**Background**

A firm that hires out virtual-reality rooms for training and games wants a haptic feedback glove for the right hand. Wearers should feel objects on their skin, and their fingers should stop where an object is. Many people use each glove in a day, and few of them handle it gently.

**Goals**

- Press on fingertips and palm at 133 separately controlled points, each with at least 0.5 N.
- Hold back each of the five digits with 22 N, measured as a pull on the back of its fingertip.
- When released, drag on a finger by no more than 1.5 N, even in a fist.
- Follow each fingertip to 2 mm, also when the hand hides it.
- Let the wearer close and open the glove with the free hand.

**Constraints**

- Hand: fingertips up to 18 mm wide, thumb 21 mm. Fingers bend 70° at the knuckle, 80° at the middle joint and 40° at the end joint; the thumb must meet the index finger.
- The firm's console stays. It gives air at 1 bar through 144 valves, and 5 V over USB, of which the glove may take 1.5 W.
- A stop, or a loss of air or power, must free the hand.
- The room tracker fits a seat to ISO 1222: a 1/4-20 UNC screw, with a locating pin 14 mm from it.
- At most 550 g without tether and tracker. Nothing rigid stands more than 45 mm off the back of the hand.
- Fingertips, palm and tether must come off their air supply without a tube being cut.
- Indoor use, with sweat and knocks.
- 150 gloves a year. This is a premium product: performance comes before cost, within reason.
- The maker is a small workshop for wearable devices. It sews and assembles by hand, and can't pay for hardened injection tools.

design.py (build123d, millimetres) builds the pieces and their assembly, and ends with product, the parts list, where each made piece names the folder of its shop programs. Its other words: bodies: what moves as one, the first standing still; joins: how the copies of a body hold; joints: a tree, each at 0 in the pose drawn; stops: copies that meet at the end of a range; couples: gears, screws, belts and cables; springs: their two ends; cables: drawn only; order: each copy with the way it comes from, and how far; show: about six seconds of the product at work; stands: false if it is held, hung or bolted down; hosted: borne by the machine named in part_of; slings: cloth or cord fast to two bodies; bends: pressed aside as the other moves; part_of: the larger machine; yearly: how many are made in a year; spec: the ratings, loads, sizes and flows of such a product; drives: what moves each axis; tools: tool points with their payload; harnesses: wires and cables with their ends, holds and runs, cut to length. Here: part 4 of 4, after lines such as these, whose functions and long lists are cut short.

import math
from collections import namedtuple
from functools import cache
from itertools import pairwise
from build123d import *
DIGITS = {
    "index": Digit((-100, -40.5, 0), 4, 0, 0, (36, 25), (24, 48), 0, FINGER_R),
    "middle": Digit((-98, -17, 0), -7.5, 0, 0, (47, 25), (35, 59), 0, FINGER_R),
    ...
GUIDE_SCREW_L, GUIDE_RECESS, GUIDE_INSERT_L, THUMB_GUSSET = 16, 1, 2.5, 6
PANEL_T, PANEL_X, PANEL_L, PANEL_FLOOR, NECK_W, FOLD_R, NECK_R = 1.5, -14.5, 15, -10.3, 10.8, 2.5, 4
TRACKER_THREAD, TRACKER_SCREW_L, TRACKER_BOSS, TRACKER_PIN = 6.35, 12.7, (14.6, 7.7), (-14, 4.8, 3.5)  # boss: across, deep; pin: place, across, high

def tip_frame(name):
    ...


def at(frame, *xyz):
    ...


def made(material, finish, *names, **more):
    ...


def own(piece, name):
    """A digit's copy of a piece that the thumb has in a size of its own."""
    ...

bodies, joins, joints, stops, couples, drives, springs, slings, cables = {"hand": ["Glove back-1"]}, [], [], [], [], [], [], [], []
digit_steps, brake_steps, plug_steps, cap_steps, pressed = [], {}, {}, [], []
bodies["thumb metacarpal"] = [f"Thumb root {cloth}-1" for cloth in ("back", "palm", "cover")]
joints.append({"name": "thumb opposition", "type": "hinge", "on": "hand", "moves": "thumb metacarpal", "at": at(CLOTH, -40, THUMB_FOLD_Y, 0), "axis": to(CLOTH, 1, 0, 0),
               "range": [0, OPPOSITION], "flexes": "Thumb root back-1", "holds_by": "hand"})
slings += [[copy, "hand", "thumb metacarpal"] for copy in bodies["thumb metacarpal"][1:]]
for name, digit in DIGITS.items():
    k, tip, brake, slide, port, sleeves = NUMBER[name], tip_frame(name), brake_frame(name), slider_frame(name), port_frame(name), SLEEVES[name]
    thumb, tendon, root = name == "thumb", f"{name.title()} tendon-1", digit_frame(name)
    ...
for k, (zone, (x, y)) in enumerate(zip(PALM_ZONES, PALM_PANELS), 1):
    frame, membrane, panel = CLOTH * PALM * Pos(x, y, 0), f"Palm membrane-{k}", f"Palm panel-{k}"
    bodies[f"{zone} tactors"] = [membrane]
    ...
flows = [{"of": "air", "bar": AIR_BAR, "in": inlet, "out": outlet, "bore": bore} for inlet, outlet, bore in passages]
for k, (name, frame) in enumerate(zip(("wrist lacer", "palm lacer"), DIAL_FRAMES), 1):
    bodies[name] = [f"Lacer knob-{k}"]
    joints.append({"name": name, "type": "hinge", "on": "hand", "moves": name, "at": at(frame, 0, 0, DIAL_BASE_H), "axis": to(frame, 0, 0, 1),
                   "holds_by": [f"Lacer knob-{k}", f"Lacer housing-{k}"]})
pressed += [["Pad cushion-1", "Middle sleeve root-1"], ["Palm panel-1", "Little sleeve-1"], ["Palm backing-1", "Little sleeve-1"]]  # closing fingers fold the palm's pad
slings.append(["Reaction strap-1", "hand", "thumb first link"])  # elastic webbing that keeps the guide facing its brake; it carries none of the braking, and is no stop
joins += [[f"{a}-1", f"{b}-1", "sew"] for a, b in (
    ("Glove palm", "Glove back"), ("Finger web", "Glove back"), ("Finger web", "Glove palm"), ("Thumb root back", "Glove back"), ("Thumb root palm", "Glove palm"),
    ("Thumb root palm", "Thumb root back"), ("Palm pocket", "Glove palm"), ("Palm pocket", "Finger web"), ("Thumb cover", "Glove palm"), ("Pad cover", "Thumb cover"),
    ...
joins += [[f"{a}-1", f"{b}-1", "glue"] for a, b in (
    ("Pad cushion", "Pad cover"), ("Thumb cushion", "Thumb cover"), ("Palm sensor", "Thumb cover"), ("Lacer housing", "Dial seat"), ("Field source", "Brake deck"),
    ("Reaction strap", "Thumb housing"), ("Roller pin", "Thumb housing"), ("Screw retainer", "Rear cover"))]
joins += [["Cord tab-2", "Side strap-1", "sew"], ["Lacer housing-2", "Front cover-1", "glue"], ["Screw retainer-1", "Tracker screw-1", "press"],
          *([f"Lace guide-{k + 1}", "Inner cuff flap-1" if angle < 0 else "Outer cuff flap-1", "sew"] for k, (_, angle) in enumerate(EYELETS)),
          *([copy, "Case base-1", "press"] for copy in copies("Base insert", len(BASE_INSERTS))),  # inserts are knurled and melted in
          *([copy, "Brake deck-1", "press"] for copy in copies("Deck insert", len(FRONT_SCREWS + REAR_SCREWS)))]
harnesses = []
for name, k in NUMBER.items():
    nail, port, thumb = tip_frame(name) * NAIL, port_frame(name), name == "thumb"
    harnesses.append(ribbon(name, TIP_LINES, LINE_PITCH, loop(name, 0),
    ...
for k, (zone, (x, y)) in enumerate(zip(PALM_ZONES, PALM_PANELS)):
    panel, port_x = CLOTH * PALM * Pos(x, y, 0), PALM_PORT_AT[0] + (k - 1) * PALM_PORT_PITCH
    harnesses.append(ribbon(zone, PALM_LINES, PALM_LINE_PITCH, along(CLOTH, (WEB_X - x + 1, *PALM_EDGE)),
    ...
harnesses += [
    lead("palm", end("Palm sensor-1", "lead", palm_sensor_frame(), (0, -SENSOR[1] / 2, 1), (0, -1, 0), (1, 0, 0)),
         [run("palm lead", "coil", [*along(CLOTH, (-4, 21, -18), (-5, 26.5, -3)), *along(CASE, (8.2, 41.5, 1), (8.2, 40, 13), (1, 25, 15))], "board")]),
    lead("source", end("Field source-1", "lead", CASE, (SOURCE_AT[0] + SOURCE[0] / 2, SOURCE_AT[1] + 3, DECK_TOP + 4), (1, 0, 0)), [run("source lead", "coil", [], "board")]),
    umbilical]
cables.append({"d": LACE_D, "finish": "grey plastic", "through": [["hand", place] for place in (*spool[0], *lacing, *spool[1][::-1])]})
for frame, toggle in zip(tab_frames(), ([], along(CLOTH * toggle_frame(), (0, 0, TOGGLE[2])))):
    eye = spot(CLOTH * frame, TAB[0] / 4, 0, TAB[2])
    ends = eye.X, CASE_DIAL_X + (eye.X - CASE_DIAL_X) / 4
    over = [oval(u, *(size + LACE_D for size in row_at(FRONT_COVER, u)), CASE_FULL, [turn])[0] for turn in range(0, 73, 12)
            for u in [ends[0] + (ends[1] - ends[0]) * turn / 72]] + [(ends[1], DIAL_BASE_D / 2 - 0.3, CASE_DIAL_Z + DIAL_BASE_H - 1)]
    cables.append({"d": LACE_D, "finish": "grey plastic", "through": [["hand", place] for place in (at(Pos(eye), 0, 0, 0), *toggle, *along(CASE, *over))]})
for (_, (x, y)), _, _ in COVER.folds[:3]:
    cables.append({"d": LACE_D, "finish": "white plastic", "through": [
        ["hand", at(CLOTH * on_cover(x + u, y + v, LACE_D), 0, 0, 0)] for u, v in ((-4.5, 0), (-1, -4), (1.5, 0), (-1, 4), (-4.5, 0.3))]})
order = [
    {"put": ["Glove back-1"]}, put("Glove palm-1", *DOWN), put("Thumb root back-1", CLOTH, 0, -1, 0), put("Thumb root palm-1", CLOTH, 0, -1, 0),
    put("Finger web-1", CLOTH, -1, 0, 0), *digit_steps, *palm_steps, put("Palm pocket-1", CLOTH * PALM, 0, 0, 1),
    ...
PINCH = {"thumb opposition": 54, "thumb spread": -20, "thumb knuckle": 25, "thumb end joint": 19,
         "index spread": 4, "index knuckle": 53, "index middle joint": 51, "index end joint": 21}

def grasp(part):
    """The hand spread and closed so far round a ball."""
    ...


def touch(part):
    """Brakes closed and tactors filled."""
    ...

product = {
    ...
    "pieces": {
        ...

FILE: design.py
        **made("brass C360", "brass", "Guide roller", "Return roller"),
        **made("stainless steel 304", "stainless steel", "Return spring", "Thumb spring"),
        **made("FR4", "green plastic", "Sensor board"),
        **{name: {"bought": "potted three-axis sensor coil 13 x 4 x 3.5 with lead", "finish": "black plastic", "grams": 0.8} for name in ("Sensor coil", "Palm sensor")},
        "Field source": {"bought": "potted three-axis transmitter coil 14 x 14 x 10, 2.9 mH 68 ohm, with lead", "finish": "copper", "grams": 9},
        "Lacer housing": {"bought": "lacing dial 27 mm, ratchet winch with spool", "finish": "black plastic", "material": "PA6", "grams": 4},
        "Lacer knob": {"bought": "lacing dial 27 mm, ratchet winch with spool", "finish": "#202022 plastic", "material": "PA6", "grams": 4},
        "Tracker screw": {"bought": "pan head screw 1/4-20 UNC x 1/2, A4 stainless", "finish": "stainless steel", "material": "stainless steel 316", "grams": 5, "hosted": True,
                          "threads": [{"male": True, "d": TRACKER_THREAD, "pitch": 1.27, "from": [0, 0, 0], "to": [0, 0, -TRACKER_SCREW_L]}]},
        "Screw retainer": {"bought": "push-on nylon retaining washer for 1/4 inch screws, 10 x 0.8", "finish": "black plastic", "material": "PA6", "grams": 0.05},
        "Roller pin": {"bought": "ISO2338 2x20", "finish": "stainless steel"},
        "Guide screw": {"bought": "slotted cheese head screw M2 x 16, A4 stainless", "finish": "stainless steel", "material": "stainless steel 316", "grams": 0.4,
                        "threads": [{"male": True, "d": 2, "pitch": 0.4, "from": [0, 0, 0], "to": [0, 0, -GUIDE_SCREW_L]}]},
        "Guide insert": {"bought": "INSERT M2x2.5"},
        **{f"{name} screw": {"bought": f"TAPPING {size}", "finish": "blackened steel"} for name, size in (
            ("Lid", "1.7x6"), ("Block", "1.7x6"), ("Palm port", "1.7x8"), ("Port", "1.7x10"), ("Housing", "2.2x6.5"))},
        "Cap screw": {"bought": "TAPPING 1.7x8", "finish": "blackened stainless steel", "material": "stainless steel 316"},  # A4: non-magnetic, beside the sensor coil
        **{name: {"bought": "INSERT M2.5x4"} for name in ("Base insert", "Deck insert")},
        **{name: {"bought": "ISO7045 M2.5x6", "finish": "stainless steel"} for name in ("Deck screw", "Collar screw", "Cover screw")},
        "Board screw": {"bought": "ISO7045 M2.5x8", "finish": "stainless steel"},
    },
    "bodies": bodies, "joins": joins, "joints": joints, "stops": stops, "couples": couples, "drives": drives, "springs": springs, "slings": slings,
    "bends": pressed, "cables": cables, "harnesses": harnesses,
    "order": order,
    "tools": [{"on": own("Thimble", name), "at": at(tip_frame(name), PANEL_X, 0, PANEL_FLOOR), "payload_kg": 0} for name in DIGITS],
    "show": [{"move": {"wrist lacer": 90, "palm lacer": 90}, "seconds": 0.6}, {"move": grasp(1), "seconds": 1.5}, {"move": touch(1), "seconds": 0.8},
             {"move": touch(0) | grasp(0) | PINCH, "seconds": 1.6}, {"move": grasp(0), "seconds": 1.4}],
    "spec": {"grams": 480,
             "volts": 5, "watts": 1.5, "flows": flows, "mates": [["Tracker screw-1", "1/4-20"]]},
    "stands": False, "part_of": "haptic VR station, with its air console and the room tracker that screws onto the glove",
}
